Our pneumatic clamping and feeding machines need a compact air cylinder that pushes a load or swings a lever.
It hangs on a pivot at its rear, and its rod drives the machine's linkage.

1. Quantity: 5,000 a year.
2. Stroke 75 mm, powered by air in both directions.
3. Theoretical push 245 N at 0.5 MPa, and pull at least 170 N. It must move a 120 N working load outward at that pressure.
4. Speed 50 to 500 mm/s. At both ends it must stop a guided mass of 1.4 kg from 500 mm/s, without metal striking metal.
5. Supply: filtered, unlubricated air, 0.05 to 1.0 MPa. Unloaded, it must move at the lowest pressure. Proof pressure 1.5 MPa.
6. Two M5 air fittings, both on one face.
7. Rear pivot: the machine's bracket has an eye 10 mm wide with a 10 mm hole and a 12 mm outer radius, on an arm 10 mm wide and up to 24 mm deep. The cylinder comes with its pin and swings at least 30 degrees each way.
8. Rod end: the machine's rod eye is threaded M10 x 1.25 inside, needs 8 mm of engagement and is locked by a nut.
9. Some machines bolt the body by either end face instead, without the pivot: four M6 screws on a 28 mm square, or M5 bolts right through on the same square with their heads sunk.
10. Our 4 mm round magnetic position switches must fit on any side and slide along the stroke.
11. Retracted length at most 200 mm overall, cross-section within 45 x 45 mm, mass at most 650 g.
12. Indoors, -10 to 60 °C, away from coolant and heavy dust. No greasing in use and no rust on the rod. Seals must be replaceable on a bench with hand tools.

**Design reasoning**

**Bore and loads**

A push of 245 N at 0.5 MPa needs 490 mm² of piston. A 20 mm bore gives only 157 N. A 25 mm bore has 491 mm² and gives 245 N. A 32 mm bore would leave 0.8 mm of wall beside the M6 holes on the 28 mm square, and the sunk bolt heads would break into it. So the bore is 25 mm.

At 1.0 MPa the push is 491 N. The rod is 12 mm, because the M10 thread needs a shoulder behind it and the rod needs spanner flats. That leaves 378 mm² for the pull: 189 N at 0.5 MPa and 378 N at 1.0 MPa. The guided mass carries ½ x 1.4 x 0.5² = 0.175 J into each stop, and the cylinder's own rod and piston add about 0.02 J.

**Closing the bore without taking the machine's bolt holes**

End covers held by screws are the obvious layout. But the corners belong to the machine's bolts, and the middle of each side is needed for switches and ports. I therefore put both end caps inside the bore, each between a conical step and a DIN 472 retaining ring. The corners stay free, and the rings come out with pliers.

Air at 1.0 MPa puts 491 N on a ring, over about 47 mm² of groove wall, or 10 MPa; at proof pressure it is 16 MPa. Each cap has 0.15 mm of play at its cone, so that the ring always enters its groove.

The pivot fork is a separate clevis on the rear face. It comes off for flat mounting.

**One profile for body, switches and bolts**

The body is 40 x 40 x 121 mm in 6063-T6. Eight keyhole grooves of 4.3 mm with 3 mm mouths, two on each face, take the switches. Milling them from bar would mean eight long undercut slots in every body. At 5,000 a year the bodies use about 600 m of profile, which justifies an extrusion die.

The wall between bore and switch groove is 3.0 mm, and 2.3 mm at the widened band by the front port. There the hoop stress at proof pressure is about 1.5 x 13.2 / 2.3 = 9 MPa. Under the floor of the front port only 0.9 mm is left, over a patch 4.2 mm across.

The corner holes are 5.4 mm right through, for M5 bolts, with 9 x 7 mm counterbores for their heads. M6 threads are cut in the same holes, so they have only 55% of full height.

The bore is honed, hard anodised and polished, since the seal runs on it with only its first grease.

**Getting air in past the seals**

Each M5 port is a pocket 5.7 mm deep, with a 2 mm drilling from its floor into the bore. At 500 mm/s the chamber takes 491 x 500 mm³/s, which is 78 m/s through that drilling. Both caps are reduced to 23 mm at their inner ends, so the drillings stay open at both ends of the stroke.

The piston goes in from the front, so its seal must pass the front drilling. The seal is 25.8 mm across when free. The bore is widened there to 26.4 mm, so the seal passes the edge untouched, and a 15 degree ramp squeezes it back into the bore.

**Piston and rod as one piece**

The piston is 15 mm long, turned in 6061-T6. From the front it carries a split magnet ring for the switches, a narrow double-acting seal and a split acetal wear ring. The wear ring stands 0.25 mm proud and keeps aluminium off the bore.

A nut behind the piston would need length of its own. Instead the rod's 8 mm spigot is pressed in with anaerobic sealant, and its drilled end, a rim of 1 mm, is flared into a countersink 1.8 mm deep. The push goes through the rod's shoulder. The pull goes through the rim: 378 N on 22 mm², or 17 MPa.

The rod is ground and polished 304 stainless, unplated, which answers the rust requirement. It is softer than a hard-chromed rod, so a knock can mark it.

**Guiding the rod in a short body**

An oil-filled bronze bush, 12 x 16 x 8 mm, sits in the collar, which is the front cap. At full stroke it stands 20.4 mm from the wear ring, while the rod tip is 119.5 mm ahead of it. A side load at the tip is therefore multiplied by (119.5 + 20.4) / 20.4 = 6.9 at the bush. If the 1.4 kg hung unguided at the tip, the bush would carry 94 N, or 1.1 MPa on 7.4 mm of land. It bears that, but the tip can move about 0.7 mm each way, counting the play of bush, wear ring and collar. The load must keep its own guide.

**Stopping 1.4 kg**

Adjustable air cushions need a plunger, a seal and a needle at each end. For so small an energy I choose moulded urethane rings, 4 mm thick and 2 mm proud. Rings 3 mm thick and 1 mm proud would take an estimated 0.18 J, slightly less than the 0.19 J of the mass with rod and piston. Squeezed by the same share, a ring takes energy in proportion to its thickness, so these take about 0.18 x 4 / 3 = 0.24 J. That share is at most a third, or 1.3 mm of the 2 mm. But the air keeps pushing during the squeeze: at 0.5 MPa, 245 N over 1.3 mm adds up to 0.32 J, less what back-pressure in the exhausting chamber cancels. So it isn't shown yet that metal stays clear of metal. One snaps into the collar, the other into the piston's rear face. Radial grooves let air under them at the start of a stroke.

**Pivot**

The clevis is C45 steel, investment cast and then machined on its working faces. Milled from a block, it would lose about three quarters of the metal as chips. Its slot is 10.3 mm wide, with the root 14 mm from the pin.

The 10 mm pin is also C45. It bears on two ears of 4.85 mm at 491 / (2 x 4.85 x 9.94) = 5 MPa. Four M6 x 20 screws hold the clevis. At 5 N m each clamps with about 4.2 kN, against a share of 95 N from the pull. Both pieces are nickel plated.

**Bought parts**

These are the bush, magnet, rod seal, piston seal, two O-rings, two retaining rings, two wire snap rings for the pin, four screws and the rod nut. There are no cables. Hoses, valves, flow controls and switches belong to the machine.

**Assembly and service**

The rod is flared into the piston first, because the rear bumper covers the joint. Magnet, seal, wear ring and bumper follow. The rear plate and its ring go into the tube from the rear. The greased piston and rod go in from the front, then the collar over the rod, then the front ring. Clevis, pin and rod nut come last.

To change seals, remove the rod eye, nut and front ring, and draw out the collar and rod. The rear O-ring also needs the clevis off. A worn rod is replaced together with its piston.

**Check against the brief**

No machine whose load could fall may use the cylinder without the valve, vent and prop named at the end.

- Quantity: the processes suit 5,000 a year.
- Stroke: met, 75 mm between unloaded stops. Ring play and bumper squeeze add a little under pressure.
- Push and pull: met, 245 N and 189 N theoretical.
- Working load of 120 N: about 220 N should remain after an estimated tenth for friction; to be tested.
- Speed, and smooth motion at 50 mm/s: to be tested.
- Stopping 1.4 kg: not shown. The bumpers take about 0.24 J, but mass, rod and piston bring 0.19 J and the air's push at 0.5 MPa up to 0.32 J more. Before release the back-pressure at the stroke's ends must be worked out; unless it cancels enough of the push, both bumpers need a stiffer urethane, as thicker rings would also lengthen the air's push. Then to be tested. At full stroke the flared rim takes the jolt too.
- Start at 0.05 MPa: to be tested. Friction must stay under 19 N on the return.
- Proof pressure: stresses are low; to be tested.
- Ports: met, two M5 on one face. Only 0.85 mm of wall separates each port thread from the switch grooves beside it.
- Pivot: met. The eye clears the slot's root by 2 mm and the slot is open on both sides, beyond 30 degrees each way.
- Rod end: met, 15 mm of thread for 8 mm of engagement and a 5 mm nut.
- Flat mounting: met at both ends. The shallow M6 threads are the weak spot: a clevis screw puts about 100 MPa on their flanks.
- Switches: the grooves fit on all four sides; switching distance to be tested. With the clevis on, switches enter only from the front.
- Size: met, 183.5 mm retracted and 40 x 40 mm.
- Mass: met by estimate, 560 g.
- Temperature and grease for life: to be tested. There is no separate rod wiper, so dust must stay away.
- Rust on the rod: met by the stainless steel.
- Seal replacement: met for the piston seal and O-rings, with pliers, spanner, hexagon key and a seal pick. The pressed bush closes off the rod seal from behind, so a new one has to be folded in through the 12.3 mm rod hole; to be tested.

The rod can turn about its axis, so the linkage must hold its angle. Nothing holds a vertical load when the air is lost. For such loads the machine must have a pilot-operated check valve, screwed straight into the port whose air carries the load, and a hand vent; leakage can still let the load sink slowly and venting drops it, so the machine needs a prop, set before anyone vents the chamber or works beneath the load.

design.py (build123d, millimetres) builds the pieces and their assembly, and ends with product, the parts list, where each made piece names the folder of its shop programs. Its other words: bodies: what moves as one, the first standing still; joins: how the copies of a body hold; joints: a tree, each at 0 in the pose drawn; holds_by: the pair that keeps a setting, or hand, or load; flexible: thin and springy; stops: copies that meet at the end of a range; order: each copy with the way it comes from, and how far; show: about six seconds of the product at work; stands: false if it is held, hung or bolted down; mounted: what a wall, door or bench holds; set: formed after fitting; part_of: the larger machine; yearly: how many are made in a year; spec: the ratings, loads, sizes and flows of such a product; drives: what moves each axis; tools: tool points with their payload.

FILE: design.py
"""Compact double-acting air cylinder: 25 bore, 75 stroke, magnet piston, bumpers, male rod end, double rear clevis.

X runs from the body's front face toward the clevis. Round pieces are drawn about X as lists of (x, diameter).
"""
from math import pi, radians, tan

from build123d import *


BORE, STROKE, ROD_D = 25, 75, 12
LEAD = 0.3  # lead-in chamfer of seats, bores and spigots
BREAK = 0.2  # broken edge
TAPER = 30  # degrees of the cones that seals slide over

# Tube
SIDE, DIAGONAL, BODY_L = 40, 52, STROKE + 46
AXIS_Z = SIDE / 2
SWITCH_D, SWITCH_MOUTH, SWITCH_PITCH, SWITCH_SINK = 4.3, 3, 11, 3.2  # C-slots for 4 mm round position switches
LAND_SINK = 0.2  # the strip between two switch grooves lies lower, so that each face rests on its outer strips
PORT_FACE_Z = SIDE / 2 - LAND_SINK
BOLT_PITCH, BOLT_D = 28, 6  # mounting face: 4 x M6 on a 28 square, at both ends
CBORE_D, CBORE_L = 9, 7
BOLT_THREAD_L = 10
BOLT_HOLE_D = 5.4  # drilled through for M5 bolts; the M6 threads are cut in it, with 55% of their full height
PORT_D, PORT_FROM_END = 5, 9  # M5 x 0.8 ports for push-in fittings
PORT_THREAD_L, PORT_CORE_D, PORT_L = 4.5, 4.2, 5.7
PORTS_X = [PORT_FROM_END, BODY_L - PORT_FROM_END]
ORIFICE_D, FRONT_ORIFICE_INBOARD, REAR_ORIFICE_INBOARD = 2, 1, 0.5
ORIFICES_X = [PORTS_X[0] + FRONT_ORIFICE_INBOARD, PORTS_X[1] - REAR_ORIFICE_INBOARD]
# The front drilling opens into a band wider than the free piston seal, which goes in past it untouched; no seal passes the rear one.
PORT_BAND_D, PORT_BAND_W, PORT_BAND_RAMP = 26.4, 2.2, 15  # the ramp, in degrees, leads the seal back into the bore
SEAT_D = 26
SEAT_L = 4.2
RING_MARGIN, RING_GROOVE_D, RING_GROOVE_W = 1.2, 27.2, 1.3  # the groove's diameter and width are those of DIN 472 for a 26 bore
CAP_X = RING_MARGIN + RING_GROOVE_W  # outer face of collar and rear plate, from the tube's end

# Retaining ring, DIN 472 26 x 1.2, as fitted
RING_T, RING_BACK_W, RING_END_W, RING_GAP = 1.2, 2.8, 1.4, 5
RING_LUG_W, RING_EYE_D, RING_EYE_ANGLE = 3.8, 2, 23

# Collar and rear plate share one outside
CAP_D, CAP_SPIGOT_D, CAP_L, CAP_RELIEF_D = SEAT_D - 0.1, BORE - 0.08, 6, 23
CAP_PLAY = 0.15  # behind the stop cone, so that the ring enters its groove at every tolerance
GASKET_ID, GASKET_CORD = 22.5, 1.5
GASKET_X, GASKET_GROOVE_W, GASKET_GROOVE_D = 3.2, 1.9, 22.6  # squeezes the O-ring by 20%
PLATE_L = 6.5
COLLAR_HOLE_D = ROD_D + 0.3
ROD_SEAL_X, ROD_SEAL_D, SEAL_W, SEAL_GROOVE_W = 1.3, 16, 2.8, 3.2
LIP_SQUEEZE, CUP_ROOT, CUP_MOUTH = 0.2, 0.4, 1.2  # lips and hollow of the rod seal
BUSH_X, BUSH_D, BUSH_L = 5.5, 16, 8  # H7 seat for an ISO 2795 sintered bush, whose bore is 12 H7 once it is in
BUSH_PRESS = 0.03  # r7; the collar's anodising adds 0.008

# Bumpers: stepped rings whose lip snaps into an undercut
BUMPER_T, BUMPER_SINK, BUMPER_LIP_T, BUMPER_LIP = 4, 2, 1.2, 0.5
FRONT_BUMPER_D, FRONT_BUMPER_HOLE, REAR_BUMPER_D, REAR_BUMPER_HOLE = 19, 13, 14, 8
AIR_GROOVE_W, AIR_GROOVE_DEPTH = 1.5, 0.5  # let air under a seated bumper
COLLAR_RECESS_X = BUSH_X + BUSH_L
COLLAR_L = COLLAR_RECESS_X + BUMPER_SINK

# Piston
PISTON_D, PISTON_L, PISTON_LAND = 24.4, 15, 1.2
MAGNET_D, MAGNET_ID, MAGNET_W, MAGNET_GAP = 24.2, 17, 4, 0.5
PISTON_SEAL_ID, PISTON_SEAL_SHOULDER_D, PISTON_SEAL_SQUEEZE = 18, 23.6, 0.4  # squeezed 10%, fills 80% of its groove
CROWN_W, BEAD_W, BEAD_H = 0.3, 0.4, 0.3  # the piston seal's narrow crown and the bead that it stands on keep its preload light
WEAR_D, WEAR_ID, WEAR_W, WEAR_GAP = BORE - 0.1, 22, 3, 1.5  # split, so its wall alone sets the play; 0.25 proud of the piston
SIDE_PLAY = 0.2  # of magnet and wear ring in their grooves
MAGNET_X = 1
PISTON_SEAL_X = MAGNET_X + MAGNET_W + SIDE_PLAY + PISTON_LAND
WEAR_X = PISTON_SEAL_X + SEAL_GROOVE_W + PISTON_LAND
PISTON_GROOVES = [(MAGNET_X, MAGNET_W + SIDE_PLAY, MAGNET_ID), (PISTON_SEAL_X, SEAL_GROOVE_W, PISTON_SEAL_ID), (WEAR_X, WEAR_W + SIDE_PLAY, WEAR_ID)]
PISTON_RECESS_X = PISTON_L - BUMPER_SINK
SOCKET_L, SPIGOT_D, SPIGOT_PRESS, FLARE_L = 5, 8, 0.03, 1.8  # the rod's seat in the piston
FLARE_D = SPIGOT_D + 2 * FLARE_L * tan(radians(TAPER))
HOLLOW_D, HOLLOW_PAST_FLARE, DRILL_POINT = 6, 0.5, 140  # the spigot's end is drilled, so that only a rim of 1 is flared
PISTON_X = BODY_L - CAP_X - PLATE_L - (BUMPER_T - BUMPER_SINK) - PISTON_L  # its front face, retracted

# Rod
ROD_OUT, ROD_PLAY = 32.5, 0.04
ROD_FIT_D = ROD_D - ROD_PLAY
THREAD_D, THREAD_PITCH, THREAD_L, TIP_CHAMFER = 10, 1.25, 15, 0.5  # M10 x 1.25 (ISO 261 fine) for a rod eye or knuckle
NECK_D, SHOULDER_X = 9, 17.5
FLATS_AF, FLATS_L = 10, 5
ROD_STEP_X = ROD_OUT + PISTON_X + SOCKET_L
ROD_L = ROD_OUT + PISTON_X + PISTON_RECESS_X
NUT_AF, NUT_T, NUT_FROM_TIP = 16, 5, 8.5

# Clevis, pin and screws
FLANGE_T, BOSS_D, EARS_W, EAR_CHAMFER = 5, 24, 20, 4
PIN_X, EAR_PAST_PIN, PIN_D = 20, 10, 10
CLEVIS_L = PIN_X + EAR_PAST_PIN
SLOT_W = 10.3  # for a 10 wide eye
EYE_ROOM, BOSS_FILLET = 14, 1  # from the pin to the slot's root; radius at the flange
SLOT_ROOT_X = PIN_X - EYE_ROOM
PILOT_D, PILOT_L = SEAT_D - 0.1, 1  # centres the clevis in the rear seat
SCREW_HOLE_D, SCREW_L = 6.6, 20
SCREW_HEAD_D, SCREW_HEAD_L, SCREW_KEY, SCREW_KEY_L = 10, 6, 5, 3.3
PIN_FIT_D, PIN_L, PIN_CHAMFER = PIN_D - 0.06, 25.6, 1  # 10 d9
PIN_WIRE_D, PIN_RING_GAP, PIN_GROOVE_D, PIN_GROOVE_R = 0.8, 2, 9.2, 0.5  # snap ring and groove to DIN 7993 A10
PIN_END_PLAY = 0.2
PIN_GROOVES = [side * (EARS_W + PIN_END_PLAY + PIN_WIRE_D) / 2 for side in (-1, 1)]


def run(d0, d1, angle=TAPER):
    """Length of a cone between two diameters."""
    return abs(d1 - d0) / 2 / tan(radians(angle))


def cap_outside(length):
    """Flange, stop cone, gasket land, and a relieved end that lets the port's air in."""
    cone_x = SEAT_L - CAP_X - CAP_PLAY
    return [(0, CAP_D - 2 * BREAK), (BREAK, CAP_D), (cone_x + run(SEAT_D, CAP_D), CAP_D), (cone_x + run(SEAT_D, CAP_SPIGOT_D), CAP_SPIGOT_D),
            (CAP_L - LEAD, CAP_SPIGOT_D), (CAP_L, CAP_SPIGOT_D - 2 * LEAD), (CAP_L, CAP_RELIEF_D),
            (length - BREAK, CAP_RELIEF_D), (length, CAP_RELIEF_D - 2 * BREAK)]


TUBE_SEAT = [(0, SEAT_D + 2 * LEAD), (LEAD, SEAT_D), (SEAT_L, SEAT_D), (SEAT_L + run(SEAT_D, BORE), BORE)]
GROOVE_LEAD = [(CAP_X, SEAT_D + 2 * BREAK), (CAP_X + run(SEAT_D + 2 * BREAK, SEAT_D), SEAT_D)]  # leads the seals out of the ring groove
BAND_START, BAND_END = (ORIFICES_X[0] + side * PORT_BAND_W / 2 for side in (-1, 1))
PORT_BAND = [(BAND_START - run(BORE, PORT_BAND_D), BORE), (BAND_START, PORT_BAND_D),
             (BAND_END, PORT_BAND_D), (BAND_END + run(PORT_BAND_D, BORE, PORT_BAND_RAMP), BORE)]
COLLAR_INSIDE = [(0, COLLAR_HOLE_D), (BUSH_X, COLLAR_HOLE_D), (BUSH_X, BUSH_D), (COLLAR_RECESS_X - LEAD, BUSH_D), (COLLAR_RECESS_X, BUSH_D + 2 * LEAD),
                 (COLLAR_RECESS_X, FRONT_BUMPER_D), (COLLAR_L - LEAD, FRONT_BUMPER_D), (COLLAR_L, FRONT_BUMPER_D + 2 * LEAD)]
PISTON_END = [(0, PISTON_D - 2 * LEAD), (LEAD, PISTON_D)]
PISTON_SOCKET = [(0, ROD_D + 2 * LEAD), (LEAD, ROD_D), (SOCKET_L, ROD_D), (SOCKET_L, SPIGOT_D + 2 * LEAD), (SOCKET_L + LEAD, SPIGOT_D)]
PISTON_RECESS = [(PISTON_RECESS_X - FLARE_L, SPIGOT_D), (PISTON_RECESS_X, FLARE_D), (PISTON_RECESS_X, REAR_BUMPER_D),
                 (PISTON_L - LEAD, REAR_BUMPER_D), (PISTON_L, REAR_BUMPER_D + 2 * LEAD)]
ROD_NOSE = [(0, THREAD_D - 2 * TIP_CHAMFER), (TIP_CHAMFER, THREAD_D), (THREAD_L - TIP_CHAMFER, THREAD_D), (THREAD_L, NECK_D),
            (SHOULDER_X, NECK_D), (SHOULDER_X, FLATS_AF), (SHOULDER_X + run(FLATS_AF, ROD_FIT_D), ROD_FIT_D)]
ROD_STEP = [(ROD_STEP_X - LEAD, ROD_FIT_D), (ROD_STEP_X, ROD_FIT_D - 2 * LEAD), (ROD_STEP_X, SPIGOT_D + SPIGOT_PRESS)]
ROD_FLARE = [(ROD_L - FLARE_L, SPIGOT_D + SPIGOT_PRESS), (ROD_L, FLARE_D)]
HOLLOW_X = ROD_L - FLARE_L - HOLLOW_PAST_FLARE
HOLLOW_FLOOR = [(HOLLOW_X - run(0, HOLLOW_D, DRILL_POINT / 2), 0), (HOLLOW_X, HOLLOW_D)]
HOLLOW_FLARE = [(ROD_L - FLARE_L, HOLLOW_D), (ROD_L, HOLLOW_D + FLARE_D - SPIGOT_D)]


def half_section(outside, inside=None):
    """Half the section of a round piece, between two runs of (x, diameter); solid if there is no inside."""
    inside = inside or [(outside[0][0], 0), (outside[-1][0], 0)]
    return Face(Wire.make_polygon([(x, d / 2) for x, d in outside + inside[::-1]]))


def band(x, width, d0, d1):
    """Half the section of a groove or a plain ring."""
    return half_section([(x, d1), (x + width, d1)], [(x, d0), (x + width, d0)])


def both_ends(profile, length):
    """A run followed by its mirror image at the far end."""
    return profile + [(length - x, d) for x, d in profile[::-1]]


def body_outline():
    """The square with cut corners that tube and clevis flange share."""
    with BuildSketch(Plane.YZ) as outline:
        Rectangle(SIDE, SIDE)
        Circle(DIAGONAL / 2, mode=Mode.INTERSECT)
    return outline.sketch


def tube_section(bore, corner_hole):
    """The extruded profile: bore, four corner holes, eight switch grooves and the sunk strips between them."""
    with BuildSketch(Plane.YZ) as profile:
        Rectangle(SIDE, SIDE)
        Circle(DIAGONAL / 2, mode=Mode.INTERSECT)
        Circle(bore / 2, mode=Mode.SUBTRACT)
        with GridLocations(BOLT_PITCH, BOLT_PITCH, 2, 2):
            Circle(corner_hole / 2, mode=Mode.SUBTRACT)
        with PolarLocations(SIDE / 2 - SWITCH_SINK, 4), GridLocations(0, SWITCH_PITCH, 1, 2):
            Circle(SWITCH_D / 2, mode=Mode.SUBTRACT)
            Rectangle(SWITCH_D, SWITCH_MOUTH, align=(Align.MIN, Align.CENTER), mode=Mode.SUBTRACT)
        with PolarLocations(SIDE / 2, 4):
            Rectangle(2 * LAND_SINK, SWITCH_PITCH, mode=Mode.SUBTRACT)
    return profile.sketch


def make_tube():
    with BuildPart() as tube:
        extrude(tube_section(BORE, BOLT_HOLE_D), amount=BODY_L, dir=(1, 0, 0))
        revolve(half_section(both_ends(TUBE_SEAT, BODY_L)), Axis.X, mode=Mode.SUBTRACT)
        for x in (RING_MARGIN, BODY_L - CAP_X):
            revolve(band(x, RING_GROOVE_W, BORE, RING_GROOVE_D), Axis.X, mode=Mode.SUBTRACT)
        for lead in (GROOVE_LEAD, [(BODY_L - x, d) for x, d in GROOVE_LEAD]):
            revolve(half_section(lead), Axis.X, mode=Mode.SUBTRACT)
        revolve(half_section(PORT_BAND), Axis.X, mode=Mode.SUBTRACT)
        with Locations(-Plane.YZ, Plane.YZ.offset(BODY_L)), GridLocations(BOLT_PITCH, BOLT_PITCH, 2, 2):
            CounterBoreHole(BOLT_D / 2, CBORE_D / 2, CBORE_L, CBORE_L + BOLT_THREAD_L)
        with Locations(*[(x, 0, PORT_FACE_Z) for x in PORTS_X]):
            CounterBoreHole(PORT_CORE_D / 2, PORT_D / 2, PORT_THREAD_L, PORT_L)
        with Locations(*[(x, 0, PORT_FACE_Z) for x in ORIFICES_X]):
            Hole(ORIFICE_D / 2, PORT_FACE_Z)
    return tube.part


def make_collar():
    with BuildPart() as collar:
        revolve(half_section(cap_outside(COLLAR_L), COLLAR_INSIDE), Axis.X)
        revolve(band(GASKET_X, GASKET_GROOVE_W, GASKET_GROOVE_D, SEAT_D), Axis.X, mode=Mode.SUBTRACT)
        revolve(band(ROD_SEAL_X, SEAL_GROOVE_W, ROD_D, ROD_SEAL_D), Axis.X, mode=Mode.SUBTRACT)
        revolve(band(COLLAR_RECESS_X, BUMPER_LIP_T, BUSH_D, FRONT_BUMPER_D + 2 * BUMPER_LIP), Axis.X, mode=Mode.SUBTRACT)
    return collar.part


def make_rear_plate():
    with BuildPart() as plate:
        revolve(half_section(cap_outside(PLATE_L)), Axis.X)
        revolve(band(GASKET_X, GASKET_GROOVE_W, GASKET_GROOVE_D, SEAT_D), Axis.X, mode=Mode.SUBTRACT)
    return plate.part


def make_piston():
    with BuildPart() as piston:
        revolve(half_section(both_ends(PISTON_END, PISTON_L), PISTON_SOCKET + PISTON_RECESS), Axis.X)
        for x, width, root in PISTON_GROOVES:
            revolve(band(x, width, root, BORE), Axis.X, mode=Mode.SUBTRACT)
        revolve(band(PISTON_RECESS_X, BUMPER_LIP_T, ROD_D, REAR_BUMPER_D + 2 * BUMPER_LIP), Axis.X, mode=Mode.SUBTRACT)
    return piston.part


def make_rod(tail=ROD_FLARE, mouth=HOLLOW_FLARE):
    """tail, mouth: outside and inside of the spigot's rim, which is flared into the piston once it is fitted."""
    flats_end, flat_y = SHOULDER_X + FLATS_L, FLATS_AF / 2
    run_out = ROD_D / 2 - flat_y
    with BuildPart() as rod:
        revolve(half_section(ROD_NOSE + ROD_STEP + tail), Axis.X)
        revolve(half_section(HOLLOW_FLOOR[1:] + mouth, [HOLLOW_FLOOR[0], (mouth[-1][0], 0)]), Axis.X, mode=Mode.SUBTRACT)
        with BuildSketch():
            Polygon((SHOULDER_X, flat_y), (flats_end, flat_y), (flats_end + run_out, ROD_D / 2), (SHOULDER_X, ROD_D / 2), align=None)
            mirror(about=Plane.XZ)
        extrude(amount=ROD_D, both=True, mode=Mode.SUBTRACT)
    return rod.part


def bumper(outer, hole):
    with BuildPart() as ring:
        revolve(band(0, BUMPER_T, hole, outer), Axis.X)
        revolve(band(0, BUMPER_LIP_T, hole, outer + 2 * BUMPER_LIP), Axis.X)
        with BuildSketch(Plane.YZ.offset(BUMPER_T)), PolarLocations(outer / 2, 4):
            Rectangle(outer, AIR_GROOVE_W)
        extrude(amount=-AIR_GROOVE_DEPTH, mode=Mode.SUBTRACT)
    return ring.part


def make_front_bumper():
    return bumper(FRONT_BUMPER_D, FRONT_BUMPER_HOLE)


def make_rear_bumper():
    return bumper(REAR_BUMPER_D, REAR_BUMPER_HOLE)


def split_ring(outer, inner, width, gap):
    with BuildPart() as ring:
        with BuildSketch(Plane.YZ):
            Circle(outer / 2)
            Circle(inner / 2, mode=Mode.SUBTRACT)
            Rectangle(gap, outer, align=(Align.CENTER, Align.MIN), mode=Mode.SUBTRACT)
        extrude(amount=width)
    return ring.part


def make_wear_ring():
    return split_ring(WEAR_D, WEAR_ID, WEAR_W, WEAR_GAP)


def clevis_body(stock=0):
    """Flange, pilot and slotted boss. stock: what the casting has more on the faces that are milled."""
    with BuildPart() as body:
        with BuildSketch(Plane.YZ):
            Circle(BOSS_D / 2)
        extrude(amount=CLEVIS_L)
        chamfer(body.edges().sort_by(Axis.X)[-1], EAR_CHAMFER)
        Box(2 * CLEVIS_L, EARS_W + 2 * stock, SIDE, align=(Align.MIN, Align.CENTER, Align.CENTER), mode=Mode.INTERSECT)
        extrude(body_outline().moved(Location((-stock, 0, 0))), amount=FLANGE_T + stock, dir=(1, 0, 0))
        root = [e for e in body.edges().filter_by_position(Axis.X, FLANGE_T, FLANGE_T) if e.center().length < BOSS_D / 2 + FLANGE_T]
        fillet(root, BOSS_FILLET)
        with Locations((SLOT_ROOT_X + stock, 0, 0)):
            Box(CLEVIS_L, SLOT_W - 2 * stock, SIDE, align=(Align.MIN, Align.CENTER, Align.CENTER), mode=Mode.SUBTRACT)
        pilot = PILOT_D + 2 * stock
        revolve(half_section([(-PILOT_L - stock, pilot - 2 * LEAD), (LEAD - PILOT_L - stock, pilot), (0, pilot)]), Axis.X)
    return body.part


def make_clevis():
    with BuildPart() as clevis:
        add(clevis_body())
        with Locations(Plane.YZ), GridLocations(BOLT_PITCH, BOLT_PITCH, 2, 2):
            Hole(SCREW_HOLE_D / 2)
        with Locations(Location((PIN_X, 0, 0), (90, 0, 0))):
            Hole(PIN_D / 2)
    return clevis.part


def make_clevis_pin():
    with BuildPart() as pin:
        revolve(half_section([(-PIN_L / 2, PIN_FIT_D), (PIN_L / 2, PIN_FIT_D)]), Axis.X)
        chamfer(pin.edges().filter_by(GeomType.CIRCLE), PIN_CHAMFER)
        with Locations(*[Plane.YZ.offset(x) for x in PIN_GROOVES]):
            Torus(PIN_GROOVE_D / 2 + PIN_GROOVE_R, PIN_GROOVE_R, mode=Mode.SUBTRACT)
    return pin.part


# Bought parts

def make_bushing():
    with BuildPart() as bushing:
        revolve(band(0, BUSH_L, ROD_D, BUSH_D + BUSH_PRESS), Axis.X)
        chamfer(bushing.edges().filter_by(GeomType.CIRCLE), LEAD)
    return bushing.part


def make_magnet():
    return split_ring(MAGNET_D, MAGNET_ID, MAGNET_W, MAGNET_GAP)


def make_pin_ring():
    centre_d = PIN_GROOVE_D + PIN_WIRE_D
    with BuildPart() as ring:
        with BuildSketch(), Locations((0, centre_d / 2)):
            Circle(PIN_WIRE_D / 2)
        revolve(axis=Axis.X, revolution_arc=360 * (1 - PIN_RING_GAP / (pi * centre_d)))
    return ring.part


def make_rod_seal():
    """U-cup, open toward the pressure; its lips are drawn free, into rod and groove."""
    heel, lip, middle = SEAL_W / 2, SEAL_W - 2 * LIP_SQUEEZE, (ROD_D + ROD_SEAL_D) / 2
    with BuildPart() as seal:
        revolve(half_section([(0, ROD_SEAL_D), (heel, ROD_SEAL_D), (lip, ROD_SEAL_D + 2 * LIP_SQUEEZE), (SEAL_W, ROD_SEAL_D - BREAK)],
                             [(0, ROD_D + BREAK), (heel, ROD_D), (lip, ROD_FIT_D - 2 * LIP_SQUEEZE), (SEAL_W, ROD_D + BREAK)]), Axis.X)
        revolve(half_section([(heel, middle + CUP_ROOT), (SEAL_W, middle + CUP_MOUTH)], [(heel, middle - CUP_ROOT), (SEAL_W, middle - CUP_MOUTH)]),
                Axis.X, mode=Mode.SUBTRACT)
    return seal.part


def make_piston_seal():
    """A narrow ring whose crown seals both ways and whose bead seals on the groove's root; drawn free, into the bore."""
    crown = both_ends([(0, PISTON_SEAL_SHOULDER_D), ((SEAL_W - CROWN_W) / 2, BORE + 2 * PISTON_SEAL_SQUEEZE)], SEAL_W)
    body_id = PISTON_SEAL_ID + 2 * BEAD_H
    with BuildPart() as seal:
        revolve(half_section(crown, [(0, body_id), (SEAL_W, body_id)]), Axis.X)
        revolve(band((SEAL_W - BEAD_W) / 2, BEAD_W, PISTON_SEAL_ID, body_id), Axis.X)
    return seal.part


def make_tube_gasket():
    with BuildPart() as gasket:
        Torus((GASKET_ID + GASKET_CORD) / 2, GASKET_CORD / 2)
    return gasket.part


def make_retaining_ring():
    outer = RING_GROOVE_D / 2
    with BuildPart() as ring:
        with BuildSketch(Plane.YZ):
            Circle(outer)
            with Locations((0, (RING_END_W - RING_BACK_W) / 2)):
                Circle(outer - (RING_BACK_W + RING_END_W) / 2, mode=Mode.SUBTRACT)
            with PolarLocations(outer - (RING_LUG_W + LEAD) / 2, 2, start_angle=270 - RING_EYE_ANGLE, angular_range=2 * RING_EYE_ANGLE, endpoint=True):
                RectangleRounded(RING_LUG_W - LEAD, RING_LUG_W, RING_EYE_D / 2)
                Circle(RING_EYE_D / 2, mode=Mode.SUBTRACT)
            Circle(outer, mode=Mode.INTERSECT)
            Rectangle(RING_GAP, RING_GROOVE_D, align=(Align.CENTER, Align.MAX), mode=Mode.SUBTRACT)
        extrude(amount=RING_T)
    return ring.part


def make_screw():
    with BuildPart() as screw:
        Cylinder(SCREW_HEAD_D / 2, SCREW_HEAD_L, align=(Align.CENTER, Align.CENTER, Align.MIN))
        fillet(screw.edges().sort_by(Axis.Z)[-1], BOLT_D / 10)
        Cylinder(BOLT_D / 2, SCREW_L, align=(Align.CENTER, Align.CENTER, Align.MAX))
        chamfer(screw.edges().sort_by(Axis.Z)[0], BOLT_D / 10)
        with BuildSketch(Plane.XY.offset(SCREW_HEAD_L)):
            RegularPolygon(SCREW_KEY / 2, 6, major_radius=False)
        extrude(amount=-SCREW_KEY_L, mode=Mode.SUBTRACT)
    return screw.part


def make_rod_nut():
    drop = NUT_AF / 4 * tan(radians(30))
    with BuildPart() as nut:
        with BuildSketch():
            RegularPolygon(NUT_AF / 2, 6, major_radius=False)
        extrude(amount=NUT_T)
        with BuildSketch(Plane.XZ):
            Polygon((THREAD_D / 2, 0), (NUT_AF / 2, 0), (0.75 * NUT_AF, drop), (0.75 * NUT_AF, NUT_T - drop), (NUT_AF / 2, NUT_T), (THREAD_D / 2, NUT_T), align=None)
        revolve(axis=Axis.Z, mode=Mode.INTERSECT)
        chamfer([e for e in nut.edges().filter_by(GeomType.CIRCLE) if e.radius < THREAD_D / 2 + LEAD], LEAD)
    return nut.part


def on_axis(x, turn=(0, 0, 0)):
    return Location((x, 0, AXIS_Z), turn)


REVERSED, Z_ALONG_ROD, X_ALONG_PIN = (0, 0, 180), (0, 90, 0), (0, 0, 90)
PIVOT_X = BODY_L + PIN_X
GASKET_FROM_END = CAP_X + GASKET_X + GASKET_GROOVE_W / 2
CORNERS = [(y * BOLT_PITCH / 2, z * BOLT_PITCH / 2) for y in (-1, 1) for z in (-1, 1)]

if __name__ == "__main__":
    gasket, retaining_ring, screw, pin_ring = make_tube_gasket(), make_retaining_ring(), make_screw(), make_pin_ring()
    assembly = Compound(children=[
        on_axis(0) * make_tube(),  # Tube-1
        on_axis(CAP_X) * make_collar(),  # Collar-1
        on_axis(CAP_X + BUSH_X) * make_bushing(),  # Bushing-1
        on_axis(CAP_X + ROD_SEAL_X) * make_rod_seal(),  # Rod seal-1
        on_axis(CAP_X + COLLAR_RECESS_X) * make_front_bumper(),  # Front bumper-1
        on_axis(BODY_L - CAP_X, REVERSED) * make_rear_plate(),  # Rear plate-1
        *[on_axis(x, Z_ALONG_ROD) * gasket for x in (GASKET_FROM_END, BODY_L - GASKET_FROM_END)],  # Tube gasket
        *[on_axis(x) * retaining_ring for x in (CAP_X - RING_T, BODY_L - CAP_X)],  # Retaining ring
        on_axis(-ROD_OUT) * make_rod(),  # Rod-1
        on_axis(NUT_FROM_TIP - ROD_OUT, Z_ALONG_ROD) * make_rod_nut(),  # Rod nut-1
        on_axis(PISTON_X) * make_piston(),  # Piston-1
        on_axis(PISTON_X + MAGNET_X + SIDE_PLAY / 2) * make_magnet(),  # Magnet-1
        on_axis(PISTON_X + PISTON_SEAL_X + (SEAL_GROOVE_W - SEAL_W) / 2) * make_piston_seal(),  # Piston seal-1
        on_axis(PISTON_X + WEAR_X + SIDE_PLAY / 2) * make_wear_ring(),  # Wear ring-1
        on_axis(PISTON_X + PISTON_RECESS_X) * make_rear_bumper(),  # Rear bumper-1
        on_axis(BODY_L) * make_clevis(),  # Clevis-1
        *[Location((BODY_L + FLANGE_T, y, AXIS_Z + z), Z_ALONG_ROD) * screw for y, z in CORNERS],  # Clevis screw
        on_axis(PIVOT_X, X_ALONG_PIN) * make_clevis_pin(),  # Clevis pin-1
        *[Location((PIVOT_X, y, AXIS_Z), X_ALONG_PIN) * pin_ring for y in PIN_GROOVES],  # Pin ring
    ])

FRONT, REAR = [-1, 0, 0], [1, 0, 0]
SCREWS = [f"Clevis screw-{n}" for n in range(1, len(CORNERS) + 1)]
ANODISED, NICKEL = "#9da0a3 anodised aluminium", "#9da0a3 nickel plated steel"
USUAL_BAR, MOST_BAR = 5, 10
PUSH_N, PEAK_N = (round(bar / 10 * pi * BORE ** 2 / 4) for bar in (USUAL_BAR, MOST_BAR))  # 245 and 491 on the full bore

product = {
    "name": "Compact air cylinder, 25 bore x 75 stroke, double rear clevis",
    "yearly": 5000,
    "part_of": "pneumatic clamping or feeding machine",
    "stands": False,
    "mounted": ["Clevis pin-1"],  # it lies in the eye of the machine's bracket and may turn there too
    "pieces": {
        "Tube": {"folder": "tube", "material": "aluminium 6063-T6", "finish": ANODISED},
        "Collar": {"folder": "collar", "material": "aluminium 6061-T6", "finish": ANODISED},
        "Rear plate": {"folder": "rear_plate", "material": "aluminium 6061-T6", "finish": ANODISED},
        "Piston": {"folder": "piston", "material": "aluminium 6061-T6", "finish": "aluminium"},
        "Rod": {"folder": "rod", "material": "stainless steel 304", "finish": "stainless steel", "set": True},
        "Wear ring": {"folder": "wear_ring", "material": "acetal (POM)", "finish": "white plastic", "flexible": True},
        "Front bumper": {"folder": "front_bumper", "material": "TPU", "finish": "#c8a04a plastic"},
        "Rear bumper": {"folder": "rear_bumper", "material": "TPU", "finish": "#c8a04a plastic"},
        "Clevis": {"folder": "clevis", "material": "steel C45", "finish": NICKEL},
        "Clevis pin": {"folder": "clevis_pin", "material": "steel C45", "finish": NICKEL},
        "Bushing": {"bought": f"sintered bronze bush ISO 2795 {ROD_D} x {BUSH_D} x {BUSH_L}, sized and oil-impregnated", "material": "sintered bronze", "finish": "bronze", "grams": 4.7},
        # The magnet's rubber is filled with ferrite
        "Magnet": {"bought": "flexible rubber-bonded ferrite magnet ring 24.2 x 17 x 4, split", "material": "rubber NBR", "finish": "dark brown rubber", "grams": 3.4},
        "Rod seal": {"bought": "pneumatic U-cup rod seal 12 x 16 x 2.8, NBR", "material": "rubber NBR", "finish": "black rubber", "grams": 0.3},
        "Piston seal": {"bought": "low-friction double-acting pneumatic piston seal 25 x 18 x 2.8, NBR 70 Shore A", "material": "rubber NBR", "finish": "black rubber", "grams": 0.8},
        "Tube gasket": {"bought": f"ORING {GASKET_ID}x{GASKET_CORD}", "material": "rubber NBR", "finish": "black rubber"},
        "Retaining ring": {"bought": "internal retaining ring (circlip) DIN 472 26 x 1.2", "material": "spring steel", "finish": "blackened steel", "grams": 1.5, "flexible": True},
        "Pin ring": {"bought": "round wire snap ring (circlip) DIN 7993 A10", "material": "spring steel", "finish": "steel", "grams": 0.12, "flexible": True},
        "Clevis screw": {"bought": f"ISO4762 M{BOLT_D}x{SCREW_L}", "finish": NICKEL},  # 8 of thread engaged; tightened to 5 N m with thread locker
        "Rod nut": {"bought": f"ISO4035 M{THREAD_D}x{THREAD_PITCH}", "finish": NICKEL},  # runs free until it is jammed against the machine's rod eye
    },
    "bodies": {
        "mount": ["Clevis pin-1", "Pin ring-1", "Pin ring-2"],
        "barrel": ["Tube-1", "Collar-1", "Bushing-1", "Rod seal-1", "Front bumper-1", "Rear plate-1", "Tube gasket-1", "Tube gasket-2",
                   "Retaining ring-1", "Retaining ring-2", "Clevis-1", *SCREWS],
        "rod": ["Rod-1", "Rod nut-1", "Piston-1", "Magnet-1", "Piston seal-1", "Wear ring-1", "Rear bumper-1"],
    },
    "joins": [
        ["Bushing-1", "Collar-1", "press"],
        ["Rod-1", "Piston-1", "stake"],  # flared by orbital riveting; socket and pressed spigot are made airtight with anaerobic sealant
        ["Front bumper-1", "Collar-1", "snap"],
        ["Rear bumper-1", "Piston-1", "snap"],
        ["Wear ring-1", "Piston-1", "snap"],
        ["Magnet-1", "Piston-1", "snap"],
        ["Retaining ring-1", "Tube-1", "snap"],
        ["Retaining ring-2", "Tube-1", "snap"],
        ["Pin ring-1", "Clevis pin-1", "snap"],
        ["Pin ring-2", "Clevis pin-1", "snap"],
    ],
    "joints": [
        # The linkage on the rod end sets the barrel's angle, and only the machine's bracket limits it
        {"name": "pivot", "type": "hinge", "on": "mount", "moves": "barrel", "at": [PIVOT_X, 0, AXIS_Z], "axis": [0, 1, 0], "holds_by": "load"},
        # The round rod can also spin, which nothing drives or uses
        {"name": "stroke", "type": "slide", "on": "barrel", "moves": "rod", "at": [CAP_X + BUSH_X, 0, AXIS_Z], "axis": FRONT, "range": [0, STROKE]},
    ],
    "stops": [
        {"joint": "stroke", "at": 0, "between": ["Rear bumper-1", "Rear plate-1"]},
        {"joint": "stroke", "at": STROKE, "between": ["Piston-1", "Front bumper-1"]},
    ],
    # Supply: filtered air, 0.5 to 10 bar, from the machine's 5/2 valve. The rear port extends, the front port retracts.
    # There are no electrics: position switches for the grooves are sold apart.
    # The ratings are the theoretical push; the pull is 189 and 378 N, and seal friction takes up to a tenth
    "drives": [{"joint": "stroke", "by": ["Tube-1", "Piston-1"], "rated": PUSH_N, "peak": PEAK_N, "speed": 500, "brake": False}],
    "tools": [{"on": "Rod-1", "at": [-ROD_OUT, 0, AXIS_Z], "payload_kg": 1.4}],  # the guided mass that the bumpers stop from 500 mm/s
    # Greased for life with 2.5 g of lithium soap grease, NLGI 2, so the air needs no oil: the bore, the rod, the wear ring,
    # both gaskets and the piston seal get a film as they go in, the rod seal's hollow is packed, and the pin is smeared
    "order": [
        {"group": "piston rod", "steps": [
            {"put": ["Piston-1"]},
            {"put": ["Rod-1"], "from": FRONT, "travel": 25},
            {"put": ["Magnet-1"], "from": FRONT, "travel": 135},
            {"put": ["Piston seal-1"], "from": REAR, "travel": 15},
            {"put": ["Wear ring-1"], "from": REAR, "travel": 10},
            {"put": ["Rear bumper-1"], "from": REAR, "travel": 10},
        ]},
        {"group": "collar", "steps": [
            {"put": ["Collar-1"]},
            {"put": ["Rod seal-1"], "from": REAR, "travel": 20},
            {"put": ["Bushing-1"], "from": REAR, "travel": 15},
            {"put": ["Front bumper-1"], "from": REAR, "travel": 10},
            {"put": ["Tube gasket-1"], "from": REAR, "travel": 20},
        ]},
        {"group": "rear plate", "steps": [
            {"put": ["Rear plate-1"]},
            {"put": ["Tube gasket-2"], "from": FRONT, "travel": 10},
        ]},
        {"put": ["Tube-1"]},
        {"put": ["@rear plate"], "from": REAR, "travel": 20},
        {"put": ["Retaining ring-2"], "from": REAR, "travel": 10},
        {"put": ["@piston rod"], "from": FRONT, "travel": 120},
        {"put": ["@collar"], "from": FRONT, "travel": 60},
        {"put": ["Retaining ring-1"], "from": FRONT, "travel": 45},
        {"put": ["Clevis-1"], "from": REAR, "travel": 15},
        {"put": SCREWS, "from": REAR, "travel": 50},
        {"put": ["Clevis pin-1"], "from": [0, -1, 0], "travel": 35},
        {"put": ["Pin ring-1"], "from": [0, -1, 0], "travel": 15},
        {"put": ["Pin ring-2"], "from": [0, 1, 0], "travel": 15},
        {"put": ["Rod nut-1"], "from": FRONT, "travel": 20},
    ],
    "show": [
        {"move": {"stroke": STROKE}, "seconds": 1},
        {"move": {"stroke": 0}, "seconds": 1},
        {"move": {"stroke": STROKE / 2, "pivot": 15}, "seconds": 1},
        {"move": {"stroke": STROKE, "pivot": 20}, "seconds": 1},
        {"move": {"stroke": STROKE / 2, "pivot": 15}, "seconds": 1},
        {"move": {"stroke": 0, "pivot": 0}, "seconds": 1},
    ],
    "spec": {
        "size": [ROD_OUT + BODY_L + CLEVIS_L, SIDE, SIDE],
        "grams": 560,
        "mates": [["Rod-1", f"M{THREAD_D}x{THREAD_PITCH}"], ["Tube-1", f"M{PORT_D}"], ["Tube-1", f"holes {BOLT_PITCH}"]],
        "work": [{"drive": "stroke", "by": "fluid", "out": "stroke", "travel": STROKE, "newtons": PUSH_N / 2, "rated": PUSH_N}],  # a moving load is half the push
        "loads": [{"in": "Tube-1", "bar": MOST_BAR}, {"on": "Rod-1", "newtons": PEAK_N, "way": REAR, "at": [-ROD_OUT, 0, AXIS_Z]}],
        "flows": [  # each port to its own side of the piston; 500 mm/s needs a passage of 1.5
            {"of": "air", "bar": MOST_BAR, "in": [PORTS_X[1], 0, SIDE - 1], "out": [PISTON_X + PISTON_L, 0, AXIS_Z], "bore": 1.5},
            {"of": "air", "bar": MOST_BAR, "in": [PORTS_X[0], 0, SIDE - 1], "out": [BODY_L / 2, 0, AXIS_Z + (BORE + ROD_D) / 4], "bore": 1.5},
        ],
    },
}
